**Low-level bag palletizer: product brief**

**Who and why**
- We sell bagging lines to feed, flour and fertiliser mills. Their last hand job is stacking pallets.
- They want a floor-level machine that stacks bags, cases and film packs in whole layers. It is built to order and serviced by the mill's own fitter.

**What it handles**
- Layers up to 150 kg, packs up to 250 mm high
- Pallets 1,200 x 1,100 and 1,200 x 1,200 mm, 150 mm high, 22 kg
- Finished pallets up to 1,200 kg and 1,800 mm high, pallet included
- Two layers a minute, averaged over a pallet
- Ten empty pallets on board, fed without a forklift
- At least one finished pallet can wait while the next is built

**Site**
- Packs arrive 780 mm above the floor
- Floor area 9.0 x 6.6 m, headroom 4.3 m, flat floor without a pit
- Mass up to 6.5 t
- 380 V three-phase, 9 kW installed; air at 6 bar
- Dusty hall, 5 to 40 °C, two shifts a day
- Surfaces that bags slide over must not shed rust or paint

**Safety**
- EN 415-4, inside the site's own fence, whose gate switches plug in
- Raised loads stay up when power or air fails

**Volume, cost and maker**
- 60 machines a year
- Build cost aim €60,000, to sell below €100,000
- The maker is a steel fabrication shop. Its press brake is 1,250 mm long, and its mill takes nothing longer than 1 m.
- No budget for moulds or casting patterns

The designer's answer:

### What has to be lifted

A low-level machine can raise the layer or lower the pallet. The layer weighs 150 kg and the finished pallet 1,200 kg, so I raise the layer.

| Choice | Taken | Rejected, and why |
|---|---|---|
| Stacking | Layer rises | Pallet sinks: needs a pit, or packs carried up to a high deck |
| Floor plan | Pallet line across the pack flow | In one row: 7.4 m of line and 3.1 m of table exceed 9 m |
| Hoist frame | Two columns, layer passes between | One side mast: 800 kg x 9.81 x 0.99 m = 7.8 kNm of twist. Four columns: no overhang, but twice the columns and rails to pay for |
| Layer support | One-piece plate, drawn back | Two halves opening sideways: 1,200 + 2 x 600 = 2,400 mm of carriage, and a wider portal |
| Hoist power | Counterweights | Bare hoist: 800 kg x 9.81 x 0.42 m/s = 3.3 kW, which breaks the 9 kW limit |

### From belt to pallet

Packs line up on a roller lane. A pusher sweeps rows onto a stainless deck, then the whole layer onto the sliding plate. Its bar rises 300 mm to return over waiting packs, leaving 315 mm above the rollers.

The plate runs out 1,400 mm over the pallet. A bar comes down behind the layer and pushes it forward, three guides square it, and the plate withdraws.

The bar must be overhead first and behind the layer later. A hinge and a slide would need two drives. One 0.75 kW motor instead draws it by chain round a J-shaped acetal guide: 90°, then up to 240 mm level.

### A carriage that goes round the stack

The carriage is a frame open at the front half, so it descends around the stack. It must also rise clear before a finished pallet can leave. Beside the stack its side walls start at 708 mm; with 1,850 mm of stroke they reach 2,558 mm, which is 2,018 mm above the chains.

It is 1,640 mm wide between columns 1,780 mm apart, and overhangs the rails by 2 m. Followers 640 mm apart in height take the moment. The layer alone gives 1,500 N x 1.15 m / 0.64 m = 2.7 kN, shared by two rails.

Profiled linear rails would need machined columns. The cost aim and the short mill rule them out. Each rail is a 60 x 40 mm C45 flat bar, shimmed true and replaceable when worn.

Each 200 x 400 mm column houses a 150 x 340 x 740 mm steel slab of 296 kg. Mass is available where power isn't. With the carriage estimated at 650 kg, 208 kg remains unbalanced under full load.

The plate is 4 mm stainless on five 25 mm box ribs. Under 150 kg the ribs alone would sag about 5 mm across 1,545 mm; 26 mm is free over an empty pallet.

### Pallets in, pallets out

Four chain sections hold the empty stack, the pallet being built and two finished ones. Side guides open from 1,120 to 1,230 mm for the wider pallet.

Two forks lift nine of ten pallets, 198 kg, off the lowest. Each fork sees 971 N x 0.695 m = 675 Nm; an 80 x 40 x 3 mm tube has 9.2 cm³, so 73 MPa, where 304 yields at 210 MPa. The stack hangs 750 mm ahead of the magazine's front feet, so two outriggers run under the conveyor.

### Drives: need against supply

Sliding friction is taken as 0.4 for packs and 0.2 for chains.

| Axis | Needs | Has |
|---|---|---|
| Hoist | 231 Nm static + 158 Nm at 1 m/s² | 560 Nm, 2.2 kW |
| Plate, bar | 590 N each | 1,640 N each, 0.75 kW |
| Pusher | 590 N | 820 N at 710 mm/s, 0.75 kW |
| Pusher lift | About 290 N | 1,400 N, 63 mm cylinder |
| Squaring guides | Up to 590 N | 980 N, 50 mm cylinders |
| Magazine lift | 1.9 kN stack + about 1 kN frame | 3.9 kN, 0.75 kW |
| Forks | Own friction; stack is set down first | 620 N, rodless cylinder |
| Pallet chains, three loaded sections | 2.4 kN x 73 mm = 175 Nm | 280 Nm, 0.75 kW each |
| Pallet chains under the magazine | Ten empty pallets: 432 N x 73 mm = 32 Nm | 140 Nm, 0.37 kW |

Lane and infeed belt move single rows, with 0.37 kW each. A hoist chain carries 3.9 kN against a strength of 106 kN.

### What the shop makes

| Pieces | Material | Process and what it asks |
|---|---|---|
| Base, columns, beams, legs | S235 | Sawn sections, drilled in jigs, welded; square ends |
| Carriage walls, conveyor plates | S235 | Laser cut; flat, with holes cut in |
| Shafts | C45 | Sawn bar; too long for keyways, so clamp bushes and shrink discs |
| Hoist rails | C45 | Sawn flat bar, countersunk |
| Plate, deck, forks, fences, squaring guides, infeed sides, faces of the pusher bar and of the bar behind the layer | 304 | Laser cut or sawn, the far fence also folded; no paint to shed, so masked where welded to painted steel |
| Counterweights | S235 | Flame cut; no pattern |
| Chain wear strips | HDPE | Sawn; screwed at one end, as the longest grows about 10 mm over 35 °C |
| Stripper guides | Acetal | Routed in one set-up |
| Shaft cover | S235 | Folded in two 888 mm halves to suit the brake |
| Bush blocks | Aluminium 6061 | Milled; 160 mm long |

Gearmotors, cylinders, chains, bearings, sensors and switchgear are bought as standard types. Motors are IP55 or better, and ball bearings and followers are sealed against dust.

### Leads, building and service

Carriage leads and air run through an energy chain beside the far column; a second one feeds the pusher trolley. Three stop buttons and the fence socket feed a two-channel relay that cuts the drives and vents the air.

The base comes first, then magazine and pallet line. Columns drop between splice plates with a 2 mm gap, which is shimmed before bolting. The carriage arrives complete, followed by head, chains, table, cabinet and leads.

For service, two 25 mm bolts lock the carriage at lifts of 1,000 or 1,850 mm. Idlers have jack screws.

### Check against the brief

| Target | Verdict |
|---|---|
| 150 kg layer | Met by the sums above; carriage deflection to be tested |
| 250 mm packs | Met: 315 mm under the raised pusher |
| Both pallet sizes | Met: guides open to 1,230 mm |
| 1,200 kg pallet | Drive met: 175 of 280 Nm; friction to be tested |
| 1,800 mm stack | Met: 2,018 mm |
| Two layers a minute | To be tested: about 19 s of moves at mid height, 2.7 s of them the full push, plus ramps and pallet change, against 30 s; missed from seven rows up |
| Ten empty pallets | Lift force met; holding the raised stack missed, as its guides end at 1,000 mm; stack steadiness to be tested |
| Waiting pallets | Met: two |
| Packs at 780 mm | Met: belt and rollers have their tops at 780 mm |
| 9.0 x 6.6 m, 4.3 m high | Met: 7.9 x 5.93 m; 3.86 m with the cable mast at the top buffer |
| No pit | Met: every frame stands on the flat floor |
| 6.5 t | Estimated 5.25 t; to be weighed |
| 380 V, 9 kW; 6 bar | Met: 8.56 kW of motors + 0.24 kW for the 24 V supply = 8.8 kW. The magazine's conveyor carries only empty pallets and has a 0.37 kW motor; 0.75 kW there would pass the limit by 0.18 kW. Cylinders sized at 6 bar |
| Dust, 5 to 40 °C, two shifts | To be tested |
| Clean sliding surfaces | Met on the bare stainless deck and plate; wear of the zinc-plated rollers to be tested. Packs also rub on fences, guides, infeed sides, pusher bar and the bar behind the layer, where paint would shed: their faces are bare 304 too |
| Loads held | Hoist met: brake 30 x 40 = 1,200 Nm against 231 Nm. Lift brake and pusher rod lock to be tested |
| EN 415-4 and fence | Socket fitted; conformity to be tested |
| 60 a year | Suits sawn and cut stock, without moulds; shop hours to be tested |
| €60,000 | Not costed; served by flat-bar rails, flame-cut weights and standard drives. Part prices and shop hours have to be added up before release, which must also show whether it can sell below €100,000 |

Weak spots, all still open. Two are misses: the pace from seven rows up, and the corner guides. The model below has none of the changes yet, and release waits for them:
- Layers of many narrow rows are paced by the pusher. At 355 mm/s, with its lift at 300 mm/s, five would take four sweeps of 4.7 s and a full one of 12.9 s: 32 s against 30 s. Both run twice as fast: 16 s plus 7 s of ramps at 1 m/s², with 820 N left against 590 N of friction, and 1,640 N for short times in the ramps. Six rows or more are to be tested; seven miss the target, at 21 + 10 = 31 s. The faster belt and steeper ramps that they need have to be worked out.
- The bar comes down only 6 mm behind the layer, so it can catch a bulging bag. A longer pusher stroke, with beams to match, has to be worked out.
- Corner guides hold the empty stack only up to 1,000 mm above the floor, which misses the need. All four corners must be guided up to the raised stack's top, 540 + 1,500 + 115 = 2,155 mm, or pallets can fall on someone. Longer guides on the present tabs won't do: 100 N at the top x 1.3 m = 130 Nm, or 244 MPa in a 50 x 8 mm tab. Stiffer supports, clear of the lift and set for both pallet sizes, have to be worked out. Pallets must then be loaded singly along the chains, 690 mm high under a raised stack at 690 + 115 = 805 mm; this is to be tested.
- The upper hoist stop is on the gearmotor side only, where it stalls the shaft of both chains. The carriage's one-sided load there has to be worked out; if it is too high, the far column needs a stop too.
- The forks' leads hang in free loops and can snag; they need an energy chain or a guide.

design.py (build123d, millimetres) builds the pieces and their assembly, and ends with product, the parts list, where each made piece names the folder of its shop programs. Its other words: bodies: what moves as one, the first standing still; joins: how the copies of a body hold; joints: a tree, each at 0 in the pose drawn; stops: copies that meet at the end of a range; couples: gears, screws, belts and cables; cables: drawn only; order: each copy with the way it comes from, and how far; show: about six seconds of the product at work; carries: the load of its use; yearly: how many are made in a year; spec: the ratings, loads, sizes and flows of such a product; drives: what moves each axis; tools: tool points with their payload. Part 1 of 6:

FILE: design.py
"""Low-level portal layer palletizer: X along the pallet line, Y from the pallet to the table, Z up."""

import math
from collections import defaultdict, namedtuple
from contextlib import contextmanager

from build123d import *


X, Y, Z = Vector(1, 0, 0), Vector(0, 1, 0), Vector(0, 0, 1)
SIDES = (1, -1)
ON_FACE = (Align.CENTER, Align.CENTER, Align.MIN)


def square(size, x=0, y=0):
    return [(x + i * size / 2, y + j * size / 2) for i in SIDES for j in SIDES]


def spread(first, last, count):
    return [first + (last - first) * k / (count - 1) for k in range(count)]


def polar(r, angle, centre=(0, 0)):
    return centre[0] + r * math.cos(math.radians(angle)), centre[1] + r * math.sin(math.radians(angle))


def centres(wheel, links):
    """Of two equal sprockets in a closed chain."""
    return (links - wheel.teeth) * wheel.chain.pitch / 2


# ======================================== Sizes ========================================

Section = namedtuple("Section", "type w h wall", defaults=(0, 0))  # round: w is the diameter
Chain = namedtuple("Chain", "name pitch roller pin height tooth plate rows")
Wheel = namedtuple("Wheel", "chain teeth")

# Threads and clearance holes (ISO 261, ISO 273)
PITCH = {5: 0.8, 6: 1, 8: 1.25, 10: 1.5, 12: 1.75, 14: 2, 16: 2, 18: 1, 20: 2.5, 24: 3}
CLEAR = {5: 5.5, 6: 6.6, 8: 9, 10: 11, 12: 13.5, 16: 17.5}
HEXAGON = {5: (8, 3.5, 4.7), 6: (10, 4, 5.2), 8: (13, 5.3, 6.8), 10: (16, 6.4, 8.4), 12: (18, 7.5, 10.8), 14: (21, 8.8, 12.8), 16: (24, 10, 14.8), 20: (30, 12.5, 18), 24: (36, 15, 21.5)}
CAP_HEAD = {5: 8.5, 6: 10, 8: 13, 10: 16, 12: 18}
SUNK_HEAD = 2.24
WIDE_WASHER = {6: (6.4, 18, 1.6), 8: (8.4, 24, 2), 10: (10.5, 30, 2.5)}  # ISO 7093

# Roller chains (ISO 606) and their sprockets
CHAIN_08 = Chain("08B-1", 12.7, 8.5, 4.4, 12, 7, 3.5, (0,))
CHAIN_12 = Chain("12B-1", 19.05, 12, 5.7, 16, 11, 3.5, (0,))
CHAIN_12_DUPLEX = CHAIN_12._replace(name="12B-2", rows=(-9.75, 9.75))
CHAIN_16_DUPLEX = Chain("16B-2", 25.4, 15.9, 8.3, 21, 16, 7, (-16, 16))
AXIS_WHEEL = Wheel(CHAIN_08, 24)
LANE_WHEEL = Wheel(CHAIN_08, 16)
INPUT_WHEEL = Wheel(CHAIN_12, 16)
PALLET_WHEEL = Wheel(CHAIN_12_DUPLEX, 24)
HOIST_WHEEL = Wheel(CHAIN_16_DUPLEX, 28)
CROSS_PIN = 8
# The shafts are longer than the mill's table: keyless clamp bushes and shrink discs take the place of keys
LOCK_BUSH, SHRINK_DISC_T, CLAMP_HEAD = (14, 6), 16, (8.5, 5)  # a flange's width and thickness; a clamp screw's head

# Shared by the plate, the stripper, the pusher and the magazine
SHAFT_D = 30
CHAIN_OFF = 20  # from a wall to the middle of its chain
AXIS_HUB = (55, 30)  # diameter and length
DOG_T = 25  # takes the place of an inner link, on the pins of two connecting links
DOG_PINS = [side * CHAIN_08.pitch / 2 for side in SIDES]
IDLER_BORE, IDLER_W, IDLER_PLAY, IDLER_HEAD = 20, 19, 0.06, (30, 6)
IDLER_OUT, IDLER_SPACER = 30, Section("tube", 26.9, 0, 3.2)  # from a take-up plate to the middle of its idler; pipe DN 20
TAKE_UP_HOLE, TAKE_UP_T, TAKE_UP_WAY = 55, 10, 26  # an idler's pin shifts in this hole by two pitches, four links of chain
TAKE_UPS = {"Take-up plate": (115, [(45, 0), (90, 0)]), "Tail plate": (68, [(i * 38, j * 33) for i in SIDES for j in SIDES])}  # the end that is jacked, and the bolts
JACK_L, JACK_UP, JACK_LUG_T = 45, 8, 12
TRACK = Section("channel", 40, 20, 4)  # 2 wider inside than its followers, which run on bare, greased faces
ROLLER_D, ROLLER_W, ROLLER_NECK, ROLLER_HOLE = 30, 14, 2, 12.1  # cam follower CF12
ROLLER_GAP, CARRIER_T, STUD_PITCH = 2.5, 15, 1.5
CARRIER_OFF = TRACK.wall + ROLLER_GAP + ROLLER_W + ROLLER_NECK  # from a wall to the face that carries the followers
TRACK_RISE = 0.9  # of a level track over its followers, which rest on the lower flange
GLIDE_D, GLIDE_T, GLIDE_PLAY = 24, 10, 1  # screwed out to the track's web, it sets the side play
OVERRUN, SWITCH_LATE = 20, 8  # from the end of a working stroke to its buffer, and to the middle of its limit switch
BUFFER, BUFFER_L, BUFFER_BLOCK_L, BUFFER_PINS = Section("rect", 30, 15), 30, 40, (10, 30)  # ends each track
BUFFER_UP, TRACK_END = TRACK.wall + BUFFER.h / 2, ROLLER_D / 2 + BUFFER_L + BUFFER_BLOCK_L
Case = namedtuple("Case", "kind box width offset")
WORM_63, WORM_75, BEVEL = Case("size 63 worm", 144, 100, 63), Case("size 75 worm", 172, 112, 75), Case("helical bevel", 172, 112, 20)
WORM_FLANGE, WORM_FLANGE_T, WORM_BOLTS, MOTOR_L = 130, 14, 100, 298
SLEEVE_D, SLEEVE_OUT = 45, 24
Housing = namedtuple("Housing", "bore length bolts height flange bolt")
BEARINGS = {"UCF206": Housing(30, 108, 83, 40, 14, 10), "UCF210": Housing(50, 143, 111, 55, 16, 14), "UCFL208": Housing(40, 175, 144, 51, 16, 14)}
SQUARE_PAD_T = 12  # takes the threads for a UCF206 on a thin wall
ROD_D, ROD_L, FRONT_ROD_L = 30, 630, 590
BUSH_BLOCK, BUSH_L, BUSH_BOLTS = 70, 160, 52
BUSH_CLEAR = ROD_D + 4
BUSH_OD, BUSH_W, BUSH_GRIP = 38, 40, 0.05  # plain bush ISO 4379, s6 in H7
SENSOR_D, SENSOR_L, SENSOR_NUT, SENSOR_GAP = 18, 60, 4, 4
SOLE_T = 12
BEND_RADIUS = 1.25  # inside, in thicknesses

# Pallet line: four sections, each from its start to its discharge end
SECTIONS = {"Magazine": (-3040, -1445), "Station": (-1435, 875), "Transfer": (885, 2825), "Discharge": (2875, 4345)}
GUIDE_BRACKETS = {"Magazine": (-2650, -2150), "Station": (-985, -200, 585), "Transfer": (1200, 1865, 2530), "Discharge": (3140, 4070)}
FIRST_LEG = {"Magazine": 60, "Station": 60, "Transfer": 300, "Discharge": 60}
DRIVE_LEGS = (500, 75)  # from the discharge end
STRANDS, STRAND_T = (-519, 0, 519), 6
STRAND_RAIL = Section("box", 60, 40, 6)
LINE_HALF = STRANDS[-1] + STRAND_RAIL.w / 2 + STRAND_T
LINE_BOTTOM, LINE_TOP, CHAIN_TOP = 320, 520, 540
LINE_SHAFT_Z = CHAIN_TOP - CHAIN_12.height / 2 - 73
LINE_SHAFT_D, LINE_SHAFT_IN, LINE_AXLE_D, LINE_AXLE_IN, RAIL_GAP = 40, 105, 25, 85, 95
AXLE_JACK_Y, AXLE_SEAT_D, AXLE_SEAT_DEEP = LINE_HALF + 17, 12, 4  # each jack bolt's tip lies in a drilled seat, which keeps the axle from walking and turning
AXLE_HALF, AXLE_JACK_X = LINE_HALF + 35, LINE_AXLE_IN + LINE_AXLE_D / 2 - AXLE_SEAT_DEEP
PAD_T = 15  # under the shaft's bearings
LINE_SHAFT_HALF = LINE_HALF + PAD_T + 55
WEAR_STRIP, WEAR_SCREWS = Section("rect", 50, 10), (50, 100)  # screwed at its infeed end only, and free to grow between the strand's plates
RAIL_Z = (LINE_BOTTOM + STRAND_RAIL.h / 2, CHAIN_TOP - CHAIN_12.height - WEAR_STRIP.h - STRAND_RAIL.h / 2)
LEG, LEG_TIE, LEG_RAIL = Section("channel", 75, 50, 5), Section("box", 75, 40, 3), Section("box", 50, 40, 3)
LEG_Y, LEG_SOLE = LINE_HALF - LEG.h, 56
LEG_CAP_T, LIP, LIP_BOLTS = 8, Section("rect", 25, 6), (-45, 45)
LIP_Y = LINE_HALF + LIP.w / 2
LEG_BOTTOM, LEG_TOP = LEG_SOLE + SOLE_T, LINE_BOTTOM - LEG_CAP_T
LINE_MOTOR_IN, LINE_MOTOR_Z, LINE_MOTOR_Y, LINE_NECK, INPUT_Y = 306, 230, -87, 24, -112  # for 48 links
MIDDLE_BEARING_Y = -STRAND_RAIL.w / 2 - STRAND_T  # takes the input chain's pull
DECK_T = 3
PALLET_L, PALLET_W, PALLET_H, WIDEST_PALLET = 1200, 1100, 150, 1200
GUIDE_BAR, GUIDE_GAP, GUIDE_Z, GUIDE_FLARE = Section("rect", 25, 25), PALLET_W + 20, 560, (150, 8, 100)  # each end's length, angle and radius
GUIDE_Y, GUIDE_WAY = (GUIDE_GAP + GUIDE_BAR.w) / 2, (WIDEST_PALLET - PALLET_W) / 2 + 5  # side and corner guides slide outward by this, in slots
GUIDE_POST_Y, GUIDE_TAB_T = 655, 8
BRACKET, BRACKET_TOP = Section("angle", 120, 75, 8), 495
END_POST, END_POST_Z = Section("channel", 70, 50, 5), (50, 565)
END_TAB, END_TAB_L, END_BOLT, END_TABS = Section("angle", 60, 50, 8), 45, 27, (LEG_BOTTOM + 24, LEG_TOP - 24)
GATE_X, GATE_W, GATE_T, GATE_LOW = 610, 230, 12, 215
GATE_STROKE, GATE_RAM_X = 170, 675
GATE_GUIDES, GATE_GUIDE_T, GATE_PLAY = (335, 440), 10, 0.7  # the gate stays in both over its whole stroke
MAGAZINE_X, CORNER_GUIDE, CORNER_Z = -2220, Section("angle", 150, 150, 6), (720, 1000)
CORNER_TOP, CORNER_BOLTS, CORNER_T = 850, (-655, -695), 20
# Each eye sees a pallet's leading end where that section halts it
PALLET_EYES = {"Magazine": MAGAZINE_X + PALLET_L / 2 - 60, "Station": GATE_X - 15, "Transfer": 2590, "Discharge": 4110}
LINE_BUTTON, BUTTON_SCREWS = (3900, 463), (-45, 45)  # emergency stop on the far side of the discharge section

# Base and portal
BASE_TUBE, BASE_Z, BASE_FRONT, BASE_TIE_Y = Section("box", 200, 200, 6), 85, -850, 1100
BASE_TOP, BASE_FEET_Y, BASE_SOLE_T = BASE_Z + BASE_TUBE.h, (-750, 1435), 20
COLUMN, COLUMN_X, COLUMN_Y = Section("box", 200, 400, 6), 990, 1435
COLUMN_IN, COLUMN_OUT = COLUMN_X - COLUMN.w / 2, COLUMN_X + COLUMN.w / 2
COLUMN_FRONT, COLUMN_BACK = COLUMN_Y - COLUMN.h / 2, COLUMN_Y + COLUMN.h / 2
SPLICE_T, SPLICE_HALF, SPLICE_Z = 10, COLUMN.h / 2 - 5, (150, 490)
SPLICE_GAP = 2  # the outer plate is welded on a packer, so that the column drops in; the gap is shimmed to suit before the bolts are drawn up
SPLICE_BOLTS = [(y, z) for y in spread(-165, 165, 4) for z in (345, 460)]
BACKING, BACKING_Y = Section("rect", 100, 12), 1300  # takes the threads inside the columns
HATCH_Z, HATCH_T = (495, 1250), 2
HATCH_SCREWS = [(y, z) for y in (-170, 170) for z in spread(HATCH_Z[0] + 16, HATCH_Z[1] - 16, 4)]
HAND_HOLE, HAND_HOLE_D = (-60, 1160), 100  # behind the hatch: the counterweight's anchor stands here when the carriage is locked at the top
HEAD_Z, HEAD_TOP, HEAD_FRONT, HEAD_T, CAP_T, SKIN_T = 3460, 3742, 1045, 15, 20, 3
HEAD_BOLTS = [(x, y) for x in (-55, 55) for y in (-135, 135)]
TOP_BEAM = Section("box", 280, 280, 6)
BEAM_FRONT = COLUMN_BACK - TOP_BEAM.w
LID_SCREWS, COVER_SCREWS = spread(-740, 740, 6), spread(-COLUMN_IN / 2 + 150, COLUMN_IN / 2 - 150, 3)
HOIST_Y, HOIST_Z, HOIST_SHAFT_D, HOIST_STROKE, HOIST_OVERRUN = 1265, 3612, 50, 1850, 50
HOIST_NECK, HOIST_WIDTH, HOIST_BOLTS, HOIST_SLEEVE = 130, 170, 150, 324
RAIL, RAIL_Y, RAIL_FROM, RAIL_TO = Section("rect", 60, 40), 1270, 495, 3430
RAIL_SHIM_T, RAIL_PLAY = 2, 1.5  # the rails are shimmed plumb and to gauge at each screw; the play of each side follower
RAIL_SCREWS = spread(RAIL_FROM + 75, RAIL_TO - 75, 7)
PEG_Y, PEGS, PEG_L = 1565, spread(1685, 3125, 6), 54
GUARD, GUARD_Z = Section("angle", 110, 170, 3), 820
WEIGHT, WEIGHT_TOP, SHOE_T, SHOE_PLAY = (150, 340, 740), 2975, 20, 1.5
WHEEL_D, WHEEL_W, WHEEL_HOLE, WHEEL_Z = 52, 24, 20.25, (680, 1320)  # cam follower CFH20
WHEEL_PLATE, WHEEL_PLATE_HALF, WHEEL_PLATE_T = (-70, 130), 100, 25  # its ends, from the followers
WHEEL_Y = (RAIL.w + WHEEL_D) / 2 + 0.2
SIDE_WHEEL_OFF = 35  # from the wheel plate's end
ARM_Z, ARM_T = 900, 25
BOLT_Y, BOLT_Z, BOLT_D, BOLT_CASE, BOLT_THROW, LOCKED_AT = 1326, 885, 25, 40, 24, (1000, HOIST_STROKE)  # service bolts lock the carriage to both columns
ENERGY_X, ENERGY_W, ENERGY_H, ENERGY_Y, ENERGY_R, ENERGY_Z = -955, 110, 50, 832, 118, (1390, 2340)
END_BRACKET_T, END_BRACKET_SCREWS = 4, [(side * 20, -22) for side in SIDES]  # of an energy chain's moving end
MAST_Z = (1380, 1940)

# Carriage
CHEEK_X, CHEEK_T = 820, 10
CHEEK_IN = CHEEK_X - CHEEK_T
FRONT_Y, TAIL_Y, CHEEK_LOW, FRAME_TOP, CHEEK_TOP = -745, 2310, 708, 978, 1450
SLOPE_Y, TAIL_TOP, LOBE_LOW = (350, 650, 1430), 880, 640
FLANGE = Section("rect", 50, 6)
CROWN, CROWN_Y = Section("box", 80, 80, 4), 1220
KEEL, KEEL_Y = Section("box", 60, 60, 4), 1030
PLATE_SHAFT_Y, PLATE_SHAFT_Z, PLATE_NECK = -660, 805, 60
PLATE_IDLER_Y = PLATE_SHAFT_Y + centres(AXIS_WHEEL, 480)
CHAIN_SLIDE, SLIDE_L, SLIDE_RAMP, SLIDE_SCREWS = Section("rect", 30, 25), 150, 30, (-25, 25)  # a ramp's angle at each end
SLIDES_Y = spread(-200, 1660, 4)  # under each plate chain's upper run, clear of the stripper's way
PLATE_TOP, PLATE_T, PLATE_L, PLATE_Y, PLATE_STROKE = 745, 4, 1400, 760, 1400
PLATE_BAR, PLATE_RIB, PLATE_ROLLERS, PLATE_GLIDES = Section("rect", CARRIER_T, 25), Section("box", 25, 25, 2), (200, 740, 1270), (270, 1200)
STRIP_Y, STRIP_Z, STRIP_SWING, STRIP_RUN = 805, 1165, 90, 240  # the J-shaped track: the centre of its bend, and the level run that follows
STRIP_RIM, STRIP_BAND, STRIP_GUIDE_T, STRIP_GROOVE, STRIP_PLAY = 275, 80, 30, (ROLLER_D + 0.4, 17), 1
STRIP_SHAFT_Y, STRIP_SHAFT_Z, STRIP_NECK, STRIP_IDLER_Y = 900, 1338, 100, 411  # for 152 links
STRIP_BAR, STRIP_BAR_R, STRIP_ROLLERS = Section("box", 70, 70, 3), 300, (35, -35)
BLADE_L, BLADE_T, BLADE_GAP = 1400, 6, 12  # upright on the level run, and this far over the sliding plate
SQUARE_Z, SQUARE_RODS, SQUARE_STROKE, SQUARE_T, SQUARE_Z_RANGE = 925, 250, 200, 8, (752, 1000)
SIDE_GUIDE_X, SIDE_GUIDE_L, FRONT_GUIDE_Y, FRONT_GUIDE_L = 660, 1020, -635, 900
COLLAR_D, COLLAR_T, COLLAR_EDGE, COLLAR_BORE, ROD_BUFFER_T = 85, 20, 2, ROD_D + 0.2, 25
EYE_ROD, EYE_ROD_Y, EYE_ROD_Z, EYE_ROD_POSTS, EYE_ROD_OFF = Section("rect", 12, 12), 830, (1000, 1390), (1090, 1250), 38
BOX_Y, BOX_Z, BOX_SIZE = 1390, 1060, (260, 130, 80)
PEG_SENSOR, CABLE_PORT, PORT_D = (PEG_Y, 1290), (1135, 1400), 50
CABLE_WINDOW, CHEEK_EYES, FRONT_EYE_X, FRONT_EYE_Z = (1240, 915, 1310, 985), [(-520, 832), (2085, 832)], 730, 670

# Forming table, pusher and infeed
TABLE_X, TABLE_TUBE, TABLE_LOW = 970, Section("box", 100, 100, 3), 130
TABLE_IN = TABLE_X - TABLE_TUBE.w
TABLE_POSTS, TABLE_END, TABLE_FEET = (2485, 4650), 4700, (2300, 4530)
SIDE_BEAM, SIDE_BEAM_Z = Section("channel", 150, 60, 6), 580
UPPER_RAIL, UPPER_RAIL_Z = Section("box", 40, 80, 3), 1235
DECK_TIE, DECK_TIES, DECK_TIE_TOP = Section("box", 60, 100, 3), (2620, 3458, 4410), 625
TIE_BOLTS, TIE_END_T = [(y, z) for y in (-35, 35) for z in (-45, 45)], 10  # of the two rear ties
BEARER, BEARERS, TABLE_DECK = Section("box", 50, 150, 3), (-620, 0, 620), (1300, 2185, 3612)
LANE_Y, LANE_TOP, LANE_ROLLER_D, LANE_PITCH = (3625, 4170), 780, 60, 8 * CHAIN_08.pitch  # whole links, as both runs of the chain mesh
LANE_ROLLERS = [(k - 5.5) * LANE_PITCH for k in range(12)]
LANE_MOTOR_X = LANE_ROLLERS[0] + centres(LANE_WHEEL, 218)
LANE_Z, LANE_CHAIN_Y, LANE_NECK, LANE_ANGLE = LANE_TOP - LANE_ROLLER_D / 2, 4140, 70, Section("angle", 50, 100, 6)
LANE_BEARER, LANE_BEARERS, LANE_GUARD = Section("box", 50, 50, 6), (-300, 300), Section("angle", 20, 50, 5)
LANE_FLOOR = DECK_TIE_TOP + LANE_BEARER.h
INFEED_X, INFEED_Y, INFEED_LEGS, DRUM_D, BELT_T, BELT_W = (-3440, -660), (3645, 4095), (-3250, -1250), 113, 3, 400
DRUM_Z, DRUM_FLATS, INFEED_LEG = LANE_TOP - BELT_T - DRUM_D / 2, 20, Section("box", 50, 50, 3)
PUSH_BEAM, PUSH_CROWN, PUSH_BEAM_Y, PUSH_BEAM_Z = Section("channel", 150, 100, 6), Section("box", 100, 80, 3), 2070, 1450
PUSH_SHAFT_Y, PUSH_NECK, PUSH_STROKE, PUSH_TRACK_Z = 4480, 60, 1935, 1560
PUSH_IDLER_Y = PUSH_SHAFT_Y - centres(AXIS_WHEEL, 384)
TROLLEY, TROLLEY_Y, TROLLEY_TOP, TROLLEY_ROLLERS, TROLLEY_DOG_Y = Section("channel", 150, 60, 8), 4115, 1590, (4110, 4590), 4330
TROLLEY_GLIDES, ROD_LOCK_L = (4230, 4530), 100
CARRIER_CHAIN_X, CARRIER_CHAIN, CARRIER_BEND = -700, (70, 40, 100), 60  # the trolley's energy chain: width, height, radius, and its bend behind the trolley
PUSH_BAR, PUSH_BAR_L, PUSH_BAR_TOP, PUSH_BAR_OFF, PUSH_RODS, PUSH_LIFT = Section("angle", 70, 180, 8), 1120, 975, 20, 420, 300
FENCE_X, FENCE_Z, FENCE_Y, FENCE_POSTS = 600, (835, 1020), {1: (2540, 4250), -1: (2540, 3600)}, spread(2745, 4035, 4)
FENCE_POST, FENCE_ARM, FENCE_ARM_Z = Section("box", 50, 60, 3), Section("box", 40, 40, 3), 930
FENCE_T, FENCE_FLARE = 5, (150, 40)  # the far fence leads the row in

# Pallet magazine
MAG_HALF, MAG_POST, MAG_Y, MAG_TOP = 850, Section("channel", 240, 80, 6), 825, 1635
MAG_BASE, MAG_BASE_Z, MAG_BASE_Y, MAG_FEET = Section("box", 80, 100, 3), 60, (690, 1580), (750, 1520)
OUTRIGGER, OUTRIGGER_X, OUTRIGGER_Y = Section("box", 80, 40, 3), 480, (-450, 1460)  # under the stack, which overhangs the feet
MAG_SHAFT_Z, MAG_CHAIN_X, MAG_NECK, MAG_RANGE = 1540, 785, 50, (-130, 150)
MAG_IDLER_Z = MAG_SHAFT_Z - centres(AXIS_WHEEL, 196)
MAG_GLIDES, MAG_BUTTON = (600, 1210), (870, 950)  # emergency stop on the far post
MAG_TRACK_Y, MAG_ROLLERS, MAG_DOG_Z = 735, (520, 1290), 950
MAG_BARS = ((Section("box", 40, 100, 4), 840), (Section("box", 40, 80, 3), 1045))
MAG_STRAP, MAG_STRAP_X = Section("rect", 50, 6), 220
SPINE, SPINE_END, SPINE_TOP = Section("box", 80, 100, 6), 2420, 890
FORK, FORK_X, FORK_Z, FORK_Y, FORK_STROKE = Section("box", 80, 40, 3), 300, 755, (660, 2310), 1100
FORK_BEARERS, FORK_BUSH_T, RODLESS_Y = (715, 1140), 20, (980, 2380)

# Control cabinet
CABINET_X, CABINET_Y, CABINET_Z, CABINET_T = (-2590, -2190), (2570, 3370), (160, 1790), 3
PANEL_BEARER, PANEL_T = Section("box", 40, 40, 2), 5
PANEL_X = CABINET_X[1] - CABINET_T - PANEL_BEARER.h
PLINTH, PLINTH_L, PLINTH_FEET = Section("box", 80, 100, 3), 700, 600
JAMB, DOOR_GAP, DOOR_RIB, DOOR_SWING = 35, 4, Section("box", 25, 25, 2), 110
GASKET_W, GASKET_T, GASKET_IN = 15, 6, 12  # squeezed by a third
HINGES_Z, LOCKS_Z = (350, 1500), (550, 1400)


# ================================== Ways of building ===================================

BEIGE, RED, BRIGHT = "#b9b09c paint", "#b3162a paint", "steel"
S235, C45, STAINLESS = "mild steel S235", "steel C45", "stainless steel 304"
PIECES = {}


def made(name, finish=BEIGE, material=S235, **more):
    folder = "".join(c if c.isalnum() else "_" for c in name.lower())
    PIECES[name] = {"folder": folder, "material": material, "finish": finish, **more}


def bought(name, title, finish=BRIGHT, material="steel", **more):
    PIECES[name] = {"bought": title, "finish": finish, "material": material, **more}


def thread(d, start, end, male=False, pitch=None):
    return {"male": male, "d": d, "pitch": pitch or PITCH[d], "from": list(start), "to": list(end)}


def pitch_radius(wheel):
    return wheel.chain.pitch / 2 / math.sin(math.pi / wheel.teeth)


def drilled(points, along, d, depth, **kind):
    """A row of like holes. kind: tap, blind, fit (kept free of paint) or sink (the countersink's diameter)."""
    return {"points": [Vector(p) for p in points], "along": along, "d": d, "depth": depth, **kind}


def tapped(points, along, d, depth, **kind):
    return drilled(points, along, d, depth, tap=True, **kind)


def add_holes(rows):
    """Drills the rows in the piece that is being built."""
    for row in rows:
        d, depth = row["d"], row["depth"]
        with Locations(*[Plane(p, z_dir=row["along"]) for p in row["points"]]):
            Cylinder(d / 2, depth, align=ON_FACE, mode=Mode.SUBTRACT)
            if "sink" in row:
                Cone(row["sink"] / 2, d / 2, (row["sink"] - d) / 2, align=ON_FACE, mode=Mode.SUBTRACT)
            if row.get("blind"):
                pitch = PITCH[d] if row.get("tap") else 0
                core = (d - pitch) / 2
                Cylinder(core, depth + 2 * pitch, align=ON_FACE, mode=Mode.SUBTRACT)
                with Locations((0, 0, depth + 2 * pitch)):
                    Cone(core, 0, core / math.tan(math.radians(59)), align=ON_FACE, mode=Mode.SUBTRACT)


def add_block(low, high, mode=Mode.ADD):
    with Locations(low):
        Box(*(Vector(high) - Vector(low)), align=Align.MIN, mode=mode)


def add_round(d, start, along, length, mode=Mode.ADD):
    with Locations(Plane(start, z_dir=along)):
        Cylinder(d / 2, length, align=ON_FACE, mode=mode)


def sawn(section, length, *holes):
    """A length of stock along Z. A channel's back and an angle's corner lie on the axis."""
    kind, w, h, wall = section
    with BuildPart() as bar:
        with BuildSketch():
            if kind in ("round", "tube"):
                Circle(w / 2)
                if wall:
                    Circle(w / 2 - wall, mode=Mode.SUBTRACT)
            elif kind == "rect":
                Rectangle(w, h)
            elif kind == "box":
                RectangleRounded(w, h, 1.5 * wall)
                RectangleRounded(w - 2 * wall, h - 2 * wall, 0.5 * wall, mode=Mode.SUBTRACT)
            else:
                align = (Align.CENTER if kind == "channel" else Align.MIN, Align.MIN)
                Rectangle(w, h, align=align)
                with Locations((0 if kind == "channel" else wall, wall)):
                    Rectangle(w - 2 * wall if kind == "channel" else w, h, align=align, mode=Mode.SUBTRACT)
        extrude(amount=length)
        add_holes(holes)
    bar.part.stock, bar.part.holes = section, holes
    return bar.part


def corners(x0, y0, x1, y1):
    return [(x0, y0), (x1, y0), (x1, y1), (x0, y1)]


def plate(outline, t, *holes, rounds=None, windows=(), slots=()):
    """A flat plate on Z = 0. rounds (by diameter), windows and slots are cut with it; holes are drilled after."""
    with BuildPart() as flat:
        with BuildSketch() as blank:
            Polygon(*outline, align=None)
            for d, points in (rounds or {}).items():
                with Locations(*points):
                    Circle(d / 2, mode=Mode.SUBTRACT)
            for x0, y0, x1, y1 in windows:
                with Locations(((x0 + x1) / 2, (y0 + y1) / 2)):
                    RectangleRounded(x1 - x0, y1 - y0, 4, mode=Mode.SUBTRACT)
            for centre, length, width in slots:
                with Locations(centre):
                    SlotOverall(length, width, mode=Mode.SUBTRACT)
        extrude(amount=t, dir=Z)
        add_holes(holes)
    flat.part.blank, flat.part.holes = blank.sketch, holes
    return flat.part


def folded(profile, t, length, *holes, radius=None):
    """A sheet or bar bent about Z. profile: the corners of its middle line."""
    with BuildPart() as sheet:
        with BuildSketch():
            with BuildLine():
                FilletPolyline(*profile, radius=radius or (BEND_RADIUS + 0.5) * t)
                offset(amount=t / 2, kind=Kind.INTERSECTION)
            make_face()
            for end, before in ((profile[0], profile[1]), (profile[-1], profile[-2])):
                with Locations(Location(end, math.degrees(math.atan2(end[1] - before[1], end[0] - before[0])))):
                    Rectangle(t, 2 * t, align=(Align.MIN, Align.CENTER), mode=Mode.SUBTRACT)
        extrude(amount=length, dir=Z)
        add_holes(holes)
    sheet.part.profile, sheet.part.t, sheet.part.holes = profile, t, holes
    return sheet.part


# =================================== Standard parts ====================================

def make_hex_bolt(d, length):
    flats, head, _ = HEXAGON[d]
    with BuildPart() as bolt:
        with BuildSketch():
            RegularPolygon(flats / 2, 6, major_radius=False)
        extrude(amount=head)
        add_round(d, (0, 0, 0), -Z, length)
    return bolt.part


def make_cap_screw(d, length):
    with BuildPart() as screw:
        add_round(CAP_HEAD[d], (0, 0, 0), Z, d)
        add_round(d, (0, 0, 0), -Z, length)
        with BuildSketch(Plane.XY.offset(d)):
            RegularPolygon(0.4 * d, 6, major_radius=False)
        extrude(amount=-0.55 * d, mode=Mode.SUBTRACT)
    return screw.part


def make_sunk_screw(d, length):
    head = SUNK_HEAD * d
    with BuildPart() as screw:
        with BuildSketch(Plane.XZ):
            Polygon((0, -length), (d / 2, -length), (d / 2, (d - head) / 2), (head / 2, 0), (0, 0), align=None)
        revolve(axis=Axis.Z)
        with BuildSketch():
            RegularPolygon(d / 3, 6, major_radius=False)
        extrude(amount=-0.45 * d, mode=Mode.SUBTRACT)
    return screw.part


def make_set_screw(d, length):
    with BuildPart() as screw:
        add_round(d, (0, 0, 0), -Z, length)
        with BuildSketch():
            RegularPolygon(d / 4, 6, major_radius=False)
        extrude(amount=-0.45 * d, mode=Mode.SUBTRACT)
    return screw.part


def hex_nut(d, flats, height):
    with BuildPart() as nut:
        with BuildSketch():
            RegularPolygon(flats / 2, 6, major_radius=False)
            Circle(d / 2, mode=Mode.SUBTRACT)
        extrude(amount=height)
    return nut.part


def make_nut(d):
    return hex_nut(d, HEXAGON[d][0], HEXAGON[d][2])


def make_thin_nut(d):
    return hex_nut(d, HEXAGON[d][0], d / 2)


def make_cross_pin(d, length):
    """As it sits in its hole, with the slot closed."""
    return sawn(Section("tube", d, 0, d / 5), length)


def add_teeth(wheel, z=0):
    """The toothed discs of a sprocket, one for each row of its chain."""
    chain, r = wheel.chain, pitch_radius(wheel)
    with BuildSketch() as disc:
        Circle(r + 0.45 * chain.roller)
        with PolarLocations(r + chain.roller / 2, wheel.teeth):
            SlotCenterToCenter(chain.roller, chain.roller + 0.2, mode=Mode.SUBTRACT)
    for row in chain.rows:
        extrude(Pos(0, 0, z + row) * disc.sketch, amount=chain.tooth / 2, both=True)


def add_clamp_ring(bore, z, width, t):
    """The flange of a clamp bush or a shrink disc, with the heads of its screws."""
    add_round(bore + 2 * width, (0, 0, z), Z, t)
    with Locations((0, 0, z + t)):
        with PolarLocations(bore / 2 + width - CLAMP_HEAD[0] / 2 - 1, bore // 5):
            Cylinder(CLAMP_HEAD[0] / 2, CLAMP_HEAD[1], align=ON_FACE)


def sprocket(wheel, bore, hub_d, hub_from, hub_to, locked=True):
    with BuildPart() as part:
        add_teeth(wheel)
        add_round(hub_d, (0, 0, hub_from), Z, hub_to - hub_from)
        if locked:
            add_clamp_ring(bore, hub_to, *LOCK_BUSH)
        add_round(bore, (0, 0, hub_from), Z, hub_to - hub_from + LOCK_BUSH[1], Mode.SUBTRACT)
    return part.part


def chain_runs(circles):
    """The straight runs of a chain that goes anticlockwise round circles (x, y, r), each with its outward angle."""
    runs = []
    for (x0, y0, r0), (x1, y1, r1) in zip(circles, circles[1:] + circles[:1]):
        span = math.hypot(x1 - x0, y1 - y0)
        angle = math.degrees(math.atan2(y1 - y0, x1 - x0) - math.acos(max(-1, min(1, (r0 - r1) / span))))
        runs.append((Vector(polar(r0, angle, (x0, y0))), Vector(polar(r1, angle, (x1, y1))), angle))
    return runs


def chain_outline(circles, grow):
    circles = [(x, y, r + grow) for x, y, r in circles]
    runs = chain_runs(circles)
    with BuildSketch() as outline:
        with BuildLine():
            for (x, y, r), (_, enter, first), (leave, end, last) in zip(circles, runs[-1:] + runs, runs):
                ThreePointArc(enter, polar(r, first + (last - first) % 360 / 2, (x, y)), leave)
                if (end - leave).length > 0.01:
                    Line(leave, end)
        make_face()
    return outline.sketch


def roller_chain(wheel, circles, seated, every=1, idle=(), cut=(), clear=(), pinned=()):
    chain, r = wheel.chain, pitch_radius(wheel)
    half = chain.rows[-1] + chain.tooth / 2 + 1 + chain.plate
    wheels = [Vector(x, y) for x, y, radius in circles if radius == r] + [Vector(p) for p in idle]
    runs, pins = chain_runs(circles), []
    for start, end, _ in runs:
        count = int((end - start).length / chain.pitch / every)
        along = [start + (end - start).normalized() * k * every * chain.pitch for k in range(1, count + 1)]
        pins += [p for p in along if all((p - w).length > r + 1.5 * chain.roller for w in wheels)]
    for (x, y, radius), (_, _, first), (_, _, last) in zip(circles, runs[-1:] + runs, runs):
        gaps = [k * 360 / wheel.teeth for k in range(0, wheel.teeth, every)] if radius == r else []
        pins += [Vector(polar(r, a, (x, y))) for a in gaps if (a - first + 0.1) % 360 <= (last - first) % 360 + 0.2]
    pins = [p for p in pins if all((p - Vector(s)).length > 1 for s in seated) and all((p - Vector(s)).length > 1.2 * chain.pitch for s in clear)]
    pins = [p for p in pins if not any(x0 <= p.X <= x1 and y0 <= p.Y <= y1 for x0, y0, x1, y1 in cut)]
    with BuildPart() as part:
        with BuildSketch(mode=Mode.PRIVATE) as band:
            add(chain_outline(circles, chain.height / 2))
            add(chain_outline(circles, -chain.height / 2), mode=Mode.SUBTRACT)
            for window in cut:
                Polygon(*corners(*window), align=None, mode=Mode.SUBTRACT)
        edges = [-half, *(row + side * (chain.tooth / 2 + 1) for row in chain.rows for side in (-1, 1)), half]
        for z0, z1 in zip(edges[::2], edges[1::2]):
            extrude(Pos(0, 0, z0) * band.sketch, amount=z1 - z0, dir=Z)
        reach = half - chain.plate / 2
        add([Solid.make_cylinder(d / 2, 2 * reach, Plane(Vector(p) - Z * reach)) for d, points in ((chain.pin, [*pins, *pinned]), (chain.roller, seated)) for p in points], clean=False)
    return part.part


def two_wheel_chain(wheel, span, side, every=4, dog=None):
    """Round two sprockets at X = 0 and X = span; the load pulls on the run at Y = side x the pitch radius, by a dog at X = dog."""
    r = pitch_radius(wheel)
    pinned = [(dog + x, side * r) for x in DOG_PINS] if dog else []
    return roller_chain(wheel, [(0, 0, r), (span, 0, r)], [(0, side * r), (span, side * r)], every, clear=pinned, pinned=pinned)


bought("Axis sprocket", "sprocket 08B-1 z24 on a keyless clamp bush 30, for 400 N m", "blackened steel")
def make_axis_sprocket():
    return sprocket(AXIS_WHEEL, SHAFT_D, AXIS_HUB[0], -CHAIN_08.tooth / 2, AXIS_HUB[1])


bought("Axis idler", "idler sprocket 08B-1 z24 on a sealed ball bearing 6204 with a wide inner ring", "blackened steel")
def make_axis_idler():
    return sprocket(AXIS_WHEEL, IDLER_BORE, 55, -IDLER_W / 2, IDLER_W / 2, locked=False)


made("Idler pin", "zinc steel", C45)
def make_idler_pin(out=IDLER_OUT):
    reach = out + IDLER_W / 2 + 0.5
    with BuildPart() as pin:
        with BuildSketch(Plane.XZ):
            r, head, top = (IDLER_BORE - IDLER_PLAY) / 2, IDLER_HEAD[0] / 2, reach + IDLER_HEAD[1]
            Polygon((0, 0), (r - 1, 0), (r, 1), (r, reach), (head, reach), (head, top - 1), (head - 1, top), (0, top), align=None)
        revolve(axis=Axis.Z)
        add_holes(holes := [tapped([(0, 0, 0)], Z, 12, 18, blind=True)])
    pin.part.holes = holes
    return pin.part


made("Idler spacer", "zinc steel")
def make_idler_spacer(out=IDLER_OUT):
    return sawn(IDLER_SPACER, out - IDLER_W / 2 - 0.5)


def take_up(name, back, half):
    """Carries an idler's pin; its X points to the drive shaft."""
    end, bolts = TAKE_UPS[name]
    return plate(corners(-back, -half, end, half), TAKE_UP_T, rounds={CLEAR[12]: [(0, 0)]}, slots=[(bolt, CLEAR[8] + TAKE_UP_WAY, CLEAR[8]) for bolt in bolts])


made("Take-up plate", "zinc steel")
def make_take_up_plate():
    return take_up("Take-up plate", 50, 35)


made("Jack lug")
def make_jack_lug():
    return plate(corners(-14, -JACK_UP, 14, 12), JACK_LUG_T, tapped([(0, 0)], Z, 8, JACK_LUG_T))


WORMS = {}  # by name: the case, the neck's length, the side of the motor, and whether the terminal box looks away from the flange


def worm_gland(name):
    case, neck, hand, box_on_face = WORMS[name]
    return Vector(hand * case.offset, -case.box / 2 - 160, neck + case.width / 2) + (Z if box_on_face else hand * X) * 94


def worm_gearmotor(name):
    """The output's axis is Z, the flange lies on Z = 0 and the motor points to -Y."""
    (_, box, width, offset), neck, hand, box_on_face = WORMS[name]
    mid, x, half = neck + width / 2, hand * offset, box / 2
    with BuildPart() as unit:
        with BuildSketch():
            RectangleRounded(WORM_FLANGE, WORM_FLANGE, 10)
        extrude(amount=WORM_FLANGE_T)
        add_round(96, (0, 0, 0), Z, neck + width + 6)
        with BuildSketch(Plane.XY.offset(neck)):
            RectangleRounded(box, box, 10)
        extrude(amount=width)
        with BuildSketch(Plane.XY.offset(neck + width)):
            RectangleRounded(box - 16, box - 16, 6)
            Circle(56, mode=Mode.SUBTRACT)
        extrude(amount=-10, mode=Mode.SUBTRACT)
        add_round(76, (x, half - 4, mid), -Y, box + 20)
        add_round(124, (x, -half - 14, mid), -Y, 24)
        with BuildSketch(Plane.XZ.offset(half + 38)):
            with Locations((x, mid)):
                Circle(60)
                with PolarLocations(64, 16):
                    Rectangle(12, 5)
        extrude(amount=170)
        add_round(146, (x, -half - 208, mid), -Y, MOTOR_L - 208)
        chamfer(unit.edges().group_by(Axis.Y)[0], 14)
        with Locations(Location((x, -half - 95, mid), (0, -90 if box_on_face else 90 - 90 * hand, 0))):
            with Locations((82, 0)):
                Box(56, 90, 88)  # terminal box
        add_round(22, worm_gland(name), Y, 22)
        add_round(SLEEVE_D + 0.2, (0, 0, 0), Z, neck + width + 6, Mode.SUBTRACT)
        add_holes([drilled(square(WORM_BOLTS), Z, 10, WORM_FLANGE_T)])
    return unit.part


def sleeve_length(name):
    case, neck, *_ = WORMS[name]
    return neck + case.width + SLEEVE_OUT


def hollow_output(length, d=SLEEVE_D, bore=SHAFT_D):
    with BuildPart() as sleeve:
        add_round(d, (0, 0, 0), Z, length)
        add_clamp_ring(bore, length - SHRINK_DISC_T, (d - bore) / 2 + LOCK_BUSH[0], SHRINK_DISC_T)
        add_round(bore, (0, 0, 0), Z, length, Mode.SUBTRACT)
    return sleeve.part


def solid_output(name, reach):
    """An output shaft that stands out of the flange, for a sprocket whose teeth lie at Z = -reach."""
    with BuildPart() as shaft:
        add_round(SLEEVE_D, (0, 0, 0), Z, sleeve_length(name) - SLEEVE_OUT + 6)
        add_round(SHAFT_D, (0, 0, 0), -Z, reach + AXIS_HUB[1] + LOCK_BUSH[1])
    return shaft.part


def gearmotor(name, case, kw, ratio, torque, grams, neck, hand, box_on_face=False, brake=True, shaft="hollow shaft 30 with shrink disc clamp"):
    WORMS[name] = case, neck, hand, box_on_face
    title = f"{case.kind} geared motor {kw} kW 380 V 1400 rpm {ratio}:1, output {torque} N m, {shaft}, " + ("brake 10 N m, encoder, " if brake else "") + "lip seals, IP55"
    bought(name + " motor", title, "#74767a paint", "aluminium", grams=grams, threads=[thread(10, (x, y, 0), (x, y, WORM_FLANGE_T)) for x, y in square(WORM_BOLTS)])
    bought(name + " motor output", title)


def bearing_bolts(kind, x=0, y=0):
    pitch = BEARINGS[kind].bolts
    return [(x + side * pitch / 2, y) for side in SIDES] if "L" in kind else square(pitch, x, y)


def make_bearing_housing(kind):
    bore, length, bolts, height, flange, bolt = BEARINGS[kind]
    with BuildPart() as housing:
        with BuildSketch():
            if "L" in kind:
                ear = (length - bolts) / 2
                add(chain_outline([(-length / 2 + ear, 0, ear), (0, 0, 50), (length / 2 - ear, 0, ear), (0, 0, 50)], 0))
            else:
                RectangleRounded(length, length, 12)
        extrude(amount=flange, dir=Z)
        add_round(bore + 50, (0, 0, 0), Z, height - 13)
        chamfer(housing.edges().group_by(Axis.Z)[-1], 5)
        add_round(bore + 14.1, (0, 0, 0), Z, height, Mode.SUBTRACT)
        add_holes([drilled(bearing_bolts(kind), Z, bolt + 2, flange)])
    return housing.part


def make_bearing_ring(kind):
    bore, height = BEARINGS[kind].bore, BEARINGS[kind].height
    with BuildPart() as ring:
        add_round(bore + 14, (0, 0, 4), Z, height - 4)
        add_round(bore, (0, 0, 4), Z, height, Mode.SUBTRACT)
        add_round(6, (0, 0, height - 6), Y, bore, Mode.SUBTRACT)
    return ring.part


for kind, (bore, _, _, height, _, _) in BEARINGS.items():
    bought(f"Bearing {kind}", f"sealed flange ball bearing unit {kind}", "#17181a paint", "cast iron")
    bought(f"Bearing ring {kind}", f"sealed flange ball bearing unit {kind}", threads=[thread(6, (0, bore / 2, height - 6), (0, bore / 2 + 7, height - 6))])


made("Square bearing pad")
def make_square_bearing_pad():
    return plate(corners(-57, -57, 57, 57), SQUARE_PAD_T, tapped(bearing_bolts("UCF206"), Z, 10, SQUARE_PAD_T), rounds={SHAFT_D + 4: [(0, 0)]})


def cam_follower(d, width, stud, stud_length):
    with BuildPart() as follower:
        add_round(d, (0, 0, ROLLER_NECK), Z, width)
        add_round(0.7 * d, (0, 0, 0), Z, ROLLER_NECK)
        add_round(stud, (0, 0, 0), -Z, stud_length)
        with BuildSketch(Plane.XY.offset(ROLLER_NECK + width)):
            RegularPolygon(stud / 4, 6, major_radius=False)
        extrude(amount=-6, mode=Mode.SUBTRACT)
    return follower.part


bought("Track roller", "sealed needle cam follower CF12, 30 x 14", threads=[thread(12, (0, 0, -11), (0, 0, -25), True, STUD_PITCH)])
def make_track_roller():
    return cam_follower(ROLLER_D, ROLLER_W, 12, 25)


GLIDE_OUT, GLIDE_STUD = CARRIER_OFF - TRACK.wall - GLIDE_PLAY, 30
bought("Side glide", "adjusting screw M12 with an acetal sliding pad 24", "white plastic", threads=[thread(12, (0, 0, GLIDE_OUT - GLIDE_T), (0, 0, -GLIDE_STUD), True)])
def make_side_glide():
    with BuildPart() as glide:
        add_round(GLIDE_D, (0, 0, GLIDE_OUT), -Z, GLIDE_T)
        add_round(12, (0, 0, GLIDE_OUT), -Z, GLIDE_OUT + GLIDE_STUD)
        with BuildSketch(Plane.XY.offset(-GLIDE_STUD)):
            RegularPolygon(3, 6, major_radius=False)
        extrude(amount=6, mode=Mode.SUBTRACT)
    return glide.part


for size in WIDE_WASHER:
    bought(f"Washer M{size}", f"wide washer ISO 7093 M{size}", "zinc steel")


def make_wide_washer(d):
    bore, outside, t = WIDE_WASHER[d]
    return sawn(Section("tube", outside, 0, (outside - bore) / 2), t)


def grommet(hole, bore, wall):
    """Two per cent over its hole, with its flange on Z = 0."""
    with BuildPart() as bush:
        add_round(hole + 7, (0, 0, 0), Z, 3)
        add_round(1.02 * hole, (0, 0, 0), -Z, wall + 2)
        add_round(bore, (0, 0, 3), -Z, wall + 5, Mode.SUBTRACT)
    return bush.part


bought("Buffer", "polyurethane buffer pad 30 x 15 x 30, 90 Shore A", "#c9962a plastic", "TPU")
def make_buffer():
    return sawn(BUFFER, BUFFER_L)


made("Buffer block", "zinc steel")
def make_buffer_block():
    return sawn(BUFFER, BUFFER_BLOCK_L, drilled([(-BUFFER.w / 2, 0, z) for z in BUFFER_PINS], X, CROSS_PIN, BUFFER.w, fit=True))


def track_length(ends):
    """ends: where the first and the last follower meet their buffers."""
    return ends[1] - ends[0] + 2 * TRACK_END


def buffer_pins(ends):
    """Along a track, from its start."""
    return [*BUFFER_PINS, *(track_length(ends) - z for z in BUFFER_PINS)]


def track(ends, *holes):
    return sawn(TRACK, track_length(ends), drilled([(-TRACK.w / 2, BUFFER_UP, z) for z in buffer_pins(ends)], X, CROSS_PIN, TRACK.w, fit=True), *holes)


def energy_chain(width, height, r, fixed, moving):
    """Drawn about the middle of its bend, with its runs toward -Y and the fixed one at +X; fixed and moving are their lengths."""
    wall, circles = 7, [(0, 0, r), (0, -2 * fixed, r)]
    pins = [(side * r, -z) for side, run in zip(SIDES, (fixed, moving)) for z in range(60, int(run) - 20, 60)] + [polar(r, a) for a in spread(0, 180, 7)]
    with BuildPart() as chain:
        for half, w, mode in ((height / 2, width, Mode.ADD), (height / 2 - wall, width - 2 * wall, Mode.SUBTRACT)):
            with BuildSketch():
                add(chain_outline(circles, half))
                add(chain_outline(circles, -half), mode=Mode.SUBTRACT)
            extrude(amount=w / 2, both=True, mode=mode)
        for side, run in zip(SIDES, (fixed, moving)):
            add_block((side * r - r, -3 * fixed, -width), (side * r + r, -run, width), Mode.SUBTRACT)
        with Locations(*[(x, y, side * width / 2) for x, y in pins for side in SIDES]):
            Cylinder(0.28 * height, 6)
        add_holes([drilled([(r + height / 2, 25 - fixed, z) for z, _ in END_BRACKET_SCREWS], -X, 6, wall)])
    return chain.part


def fixed_end_threads(height, r, fixed):
    return [thread(6, (r + height / 2, 25 - fixed, z), (r + height / 2 - 7, 25 - fixed, z)) for z, _ in END_BRACKET_SCREWS]


def end_bracket(width, height):
    """Clips on an energy chain's last link, which starts at Y = 0; its back lies on Z = 0."""
    half = width / 2 + 3.5
    with BuildPart() as bracket:
        add_block((-half - 3, -40, 0), (half + 3, 45, END_BRACKET_T + height))
        add_block((-half, -40, END_BRACKET_T), (half, 45, END_BRACKET_T + height), Mode.SUBTRACT)
        add_holes([drilled([(x, y, END_BRACKET_T) for x, y in END_BRACKET_SCREWS], -Z, CLEAR[6], END_BRACKET_T, sink=SUNK_HEAD * 6)])
    return bracket.part


bought("Proximity switch", "inductive proximity switch M18 24 V PNP, flush, range 8 mm, M12 plug", "nickel", "brass", threads=[thread(18, (0, 0, 0), (0, 0, -45), True)])
bought("Photo eye", "photoelectric sensor M18 24 V PNP, M12 plug", "nickel", "brass", threads=[thread(18, (0, 0, 0), (0, 0, -45), True)])
def make_sensor():
    with BuildPart() as sensor:
        add_round(SENSOR_D, (0, 0, 0), -Z, 45)
        add_round(12, (0, 0, 0), -Z, SENSOR_L)
    return sensor.part


bought("Sensor nut", "lock nut M18 x 1", "nickel", "brass", threads=[thread(18, (0, 0, 0), (0, 0, SENSOR_NUT))])
def make_sensor_nut():
    return hex_nut(SENSOR_D, 24, SENSOR_NUT)


made("Sensor bracket")
def make_sensor_bracket():
    return plate(corners(-20, -20, 20, 40), 5, tapped([(0, 0, 0)], Z, SENSOR_D, 5))


Ram = namedtuple("Ram", "bore stroke size bolts bolt rod boss out drawn")  # out: from the head to the rod's end; drawn: how far it stands extended


def barrel_length(ram):
    return ram.stroke + {40: 105, 50: 106, 63: 121}[ram.bore]  # ISO 15552


def cylinder_barrel(ram):
    """ISO 15552: the head's face lies on Z = 0 and the rod points to -Z."""
    length = barrel_length(ram)
    with BuildPart() as barrel:
        for z in (0, length - 32):
            with BuildSketch(Plane.XY.offset(z)):
                RectangleRounded(ram.size, ram.size, 5)
            extrude(amount=32)
        with BuildSketch():
            RectangleRounded(ram.size - 4, ram.size - 4, 12) if ram.bore < 63 else Circle(ram.bore / 2 + 3)
        extrude(amount=length)
        add_round(ram.boss, (0, 0, 0), -Z, 16)
        for z in (16, length - 16):
            add_round(14, (0, 0, z), Y, ram.size / 2 + 14)
        add_round(ram.bore, (0, 0, 40), Z, ram.stroke + 26, Mode.SUBTRACT)
        add_round(ram.rod + 0.1, (0, 0, -16), Z, 60, Mode.SUBTRACT)
        add_holes([drilled(square(ram.bolts), Z, ram.bolt, 18), drilled([(x, y, length) for x, y in square(ram.bolts)], -Z, ram.bolt, 18)])
    return barrel.part


def cylinder_rod(ram):
    piston = 40 + ram.stroke - ram.drawn
    with BuildPart() as rod:
        add_round(ram.bore - 0.1, (0, 0, piston), Z, 26)
        add_round(ram.rod, (0, 0, -ram.out), Z, ram.out + piston)
        add_round(8, (0, 0, -ram.out), Z, 25, Mode.SUBTRACT)
    return rod.part


def cylinder(name, ram, grams):
    title, length = f"pneumatic cylinder ISO 15552, bore {ram.bore} stroke {ram.stroke}, rod cut to length and tapped M8, 6 bar, cushioned, with reed switch sensors", barrel_length(ram)
    holes = [thread(ram.bolt, (x, y, a), (x, y, b)) for x, y in square(ram.bolts) for a, b in ((0, 18), (length, length - 18))]
    bought(name + " cylinder", title, "aluminium", "aluminium", grams=grams, threads=holes)
    bought(name + " piston rod", title, "chrome", threads=[thread(8, (0, 0, -ram.out), (0, 0, 25 - ram.out))])


made("Bush block", "aluminium", "aluminium 6061-T6")
def make_bush_block():
    with BuildPart() as block:
        Box(BUSH_BLOCK, BUSH_BLOCK, BUSH_L, align=ON_FACE)
        add_round(BUSH_CLEAR, (0, 0, 0), Z, BUSH_L, Mode.SUBTRACT)
        add_holes([drilled([(0, 0, z)], way, BUSH_OD, BUSH_W, sink=BUSH_OD + 1) for z, way in ((0, Z), (BUSH_L, -Z))])  # H7 seats for ISO 4379 bushes
        add_holes(holes := [tapped(square(BUSH_BOLTS), Z, 8, 20, blind=True)])
    block.part.holes = holes
    return block.part


bought("Guide bush", "plain bearing bush ISO 4379 30 x 38 x 40 with graphite plugs", "brass", "phosphor bronze")
def make_guide_bush():
    return sawn(Section("tube", BUSH_OD + BUSH_GRIP, 0, (BUSH_OD + BUSH_GRIP - ROD_D - 0.08) / 2), BUSH_W)


made("Guide rod", "chrome", "hardened shaft steel")
def make_guide_rod(length=ROD_L):
    return sawn(Section("round", ROD_D), length, tapped([(0, 0, 0)], Z, 8, 20, blind=True))


def foot(length, width, d, height):
    """A levelling foot: the stud stands near one end of its pad, the anchor hole lies near the other."""
    with BuildPart() as part:
        with BuildSketch():
            with Locations((length / 5, 0)):
                RectangleRounded(length, width, 12)
            with Locations((length / 2, 0)):
                Circle(9, mode=Mode.SUBTRACT)
        extrude(amount=14)
        add_round(d, (0, 0, 0), Z, height)
    return part.part

bought("Foot", "levelling foot M16 with anchor pad 180 x 100", "#17181a paint", threads=[thread(16, (0, 0, 14), (0, 0, 150), True)])
def make_foot():
    return foot(180, 100, 16, 150)


made("Sole plate")
def make_sole_plate():
    return plate(corners(-37.5, -25, 37.5, 25), SOLE_T, tapped([(0, 0, 0)], Z, 16, SOLE_T))


EARTH_LUG = Vector(0, 0, 14)
bought("Earth stud", "earth weld stud M6 with ring lug, toothed lock washer and nut", "zinc steel")
def make_earth_stud():
    with BuildPart() as stud:
        add_round(16, (0, 0, 0), Z, 4)
        add(Pos(0, 0, 4) * make_nut(6))
        add_round(6, (0, 0, 0), Z, EARTH_LUG.Z)
    return stud.part


# ============================ Ways of placing and fastening ============================

PLACES, BODIES = defaultdict(list), defaultdict(list, frame=[])
JOINS, JOINTS, COUPLES, STOPS, DRIVES, CABLES, ORDER = [], [], [], [], [], [], []
BENCH = [(ORDER, "frame")]  # the steps and the body of what is being put together


def at(origin, z=Z, x=None):
    """The place that lays a piece's Z along z and its X along x."""
    return Plane(origin, x_dir=x or (Y if abs(z.X) > 0.5 else X), z_dir=z).location


def across(x0, x1, y=0, z=0):
    """For a plate drawn in Y and Z that lies between x0 and x1."""
    return at((min(x0, x1), y, z), X, Y)


def lengthwise(y0, y1, x=0, z=0):
    """For a plate drawn in X and Z that lies between y0 and y1."""
    return at((x, max(y0, y1), z), -Y, X)


def point(place, x=0, y=0, z=0):
    return (place * Pos(x, y, z)).position


def axis_of(place):
    return point(place, z=1) - place.position


def copy(name, place, body=None):
    PLACES[name].append(place)
    label, body = f"{name}-{len(PLACES[name])}", body or BENCH[-1][1]
    if body != "frame":
        BODIES[body].append(label)
    return label


def step(labels, way, travel=120, then=None):
    """then: one or more further moves outward, for what starts among other pieces."""
    moves = {"path": [list(move) for move in (way * travel, *(then if isinstance(then, list) else [then]))]} if then else {"from": list(way), "travel": travel}
    BENCH[-1][0].append({"put": labels, **moves})


def put(name, place, way=Z, travel=120, body=None, weld=(), press=(), then=None):
    label = copy(name, place, body)
    step([label], way, travel, then)
    JOINS.extend([[label, other, "weld"] for other in weld] + [[label, other, "press"] for other in press])
    return label


@contextmanager
def group(name, way, travel=200, body=None, then=None):
    """What is put together aside, and then comes in as one."""
    steps = []
    BENCH.append((steps, body or BENCH[-1][1]))
    yield
    BENCH.pop()
    BENCH[-1][0].append({"group": name, "steps": steps})
    step(["@" + name], way, travel, then)


def screw_in(name, places, travel=60, body=None, then=None):
    """Copies of a threaded part, each from where its Z points."""
    labels = [copy(name, place, body) for place in places]
    step(labels, axis_of(places[0]), travel, then)
    return labels


def fasten(kind, d, length, place, points, z=0, body=None, then=None, room=70, lock="thread lock"):
    """Screws at points of a place's XY plane; their heads bear at height z and look along its Z."""
    name, standard = f"{kind} M{d}x{length}, {lock}", {"Bolt": "ISO4017", "Cap screw": "ISO4762", "Sunk screw": "ISO10642", "Set screw": "ISO4026"}[kind]
    PIECES[name] = {"bought": f"{standard} M{d}x{length}", "finish": "zinc steel"}
    return screw_in(name, [place * Pos(x, y, z) for x, y in points], length + (room if then else 10), body, then)


def fasten_on_washers(d, length, place, points, z):
    step([copy(f"Washer M{d}", place * Pos(x, y, z)) for x, y in points], axis_of(place), 40)
    fasten("Bolt", d, length, place, points, z + WIDE_WASHER[d][2])


def stud_nuts(d, places, wall):
    """Behind the wall that carries cam followers at these places."""
    PIECES[f"Thin nut M{d}"] = {"bought": f"ISO4035 M{d}x{STUD_PITCH}", "finish": "zinc steel"}
    screw_in(f"Thin nut M{d}", [place * Pos(0, 0, -wall) * Rot(180, 0, 0) for place in places], 25)


def put_rollers(places, glides=()):
    """Cam followers and the side glides between them, each held by a nut."""
    labels = screw_in("Track roller", places)
    stud_nuts(12, places, CARRIER_T)
    for place in glides:
        screw_in("Side glide", [place])
        lock_nut(12, place * Pos(0, 0, -CARRIER_T) * Rot(180, 0, 0), -axis_of(place), 30)
    return labels


SENSORS = {}  # the piece and the number of each sensor, by what it watches


def put_sensor(name, place, seat, lead, then=None, travel=60):
    """Screwed into its plate, whose back lies at seat, and locked there by a nut."""
    SENSORS[lead] = name, len(PLACES[name])
    screw_in(name, [place], travel, then=then)
    put("Sensor nut", place * Pos(0, 0, seat - SENSOR_NUT), -axis_of(place), 50)


def put_wall_switch(place, seat, lead, name="Proximity switch", then=None):
    """The same from the wall's outer face, which lies at seat."""
    SENSORS[lead] = name, len(PLACES[name])
    put(name, place, -axis_of(place), 45, then=then)
    put("Sensor nut", place * Pos(0, 0, seat - SENSOR_NUT), -axis_of(place), SENSOR_L + seat + 2, then=then)


EARTHED = {}  # the number of each frame's stud


def earth(frame, origin, way, on, then=None):
    EARTHED[frame] = len(PLACES["Earth stud"])
    put("Earth stud", at(origin, way), way, 60, weld=[on], then=then)


def lock_nut(d, place, way, travel=160, then=None):
    PIECES[f"Nut M{d}"] = {"bought": f"ISO4032 M{d}", "finish": "zinc steel"}
    return put(f"Nut M{d}", place, way, travel, then=then)


def cross_pin(place, length, *through):
    """Centred on the place, along its X."""
    name = f"Cross pin {CROSS_PIN}x{length}"
    PIECES[name] = {"bought": f"slotted spring pin ISO 8752 {CROSS_PIN} x {length}", "material": "spring steel", "finish": "blackened steel"}
    seat = place * at((-length / 2, 0, 0), X)
    return put(name, seat, axis_of(seat), length + 20, press=through)


def clamp(shaft, *hubs):
    JOINS.extend([hub, shaft, "clamp"] for hub in hubs)


def put_unit(fixed, moving, place, body, way=None, travel=120):
    """The two parts of a bought unit; the second belongs to body."""
    labels = [copy(fixed, place), copy(moving, place, body)]
    step(labels, way or axis_of(place), travel)
    return labels


def put_bearing(kind, place, body, then=None):
    flange, bolt = BEARINGS[kind].flange, BEARINGS[kind].bolt
    labels = put_unit(f"Bearing {kind}", f"Bearing ring {kind}", place, body)
    fasten("Bolt", bolt, 5 * math.ceil((flange + bolt) / 5), place, bearing_bolts(kind), flange, then=then)
    return labels


def lock_bearing(kind, place, body):
    bore, height = BEARINGS[kind].bore, BEARINGS[kind].height
    fasten("Set screw", 6, 6, place * at((0, 0, height - 6), Y), [(0, 0)], bore / 2 + 6, body)


def put_gearmotor(name, place, body, wall, then=None, way_in=None, back=100):
    labels = [copy(name + " motor", place), copy(name + " motor output", place, body)]
    step(labels, axis_of(place), back if way_in else 200, way_in)
    fasten("Bolt", 10, 5 * math.ceil((wall + WORM_FLANGE_T) / 5), place * Rot(180, 0, 0), square(WORM_BOLTS), wall, then=then)
    return labels


def put_feet(soles, turn=0, name="Foot", d=16):
    """Feet under sole plates whose undersides are at these points, each locked by a nut."""
    for x, y, z in soles:
        with group(f"foot at {x:g} {y:g}", -Z, 160):
            put(name, Pos(x, y, 0) * Rot(0, 0, turn))
            lock_nut(d, Pos(x, y, z - HEXAGON[d][2]), Z)


def put_bush_block(place, wall, then=None):
    """A block on a wall's face, bolted from behind, with a bush pressed into each end."""
    with group(f"bush block {len(PLACES['Bush block']) + 1}", axis_of(place)):
        block = put("Bush block", place)
        for z, way in ((0, -1), (BUSH_L - BUSH_W, 1)):
            put("Guide bush", place * Pos(0, 0, z), way * axis_of(place), BUSH_W + 10, press=[block])
    fasten("Bolt", 8, 25, place * Rot(180, 0, 0), square(BUSH_BOLTS), wall, then=then)


def put_track(name, place, ends, wall):
    return put(name, place, point(place, y=1) - place.position, weld=[wall]), place, track_length(ends)
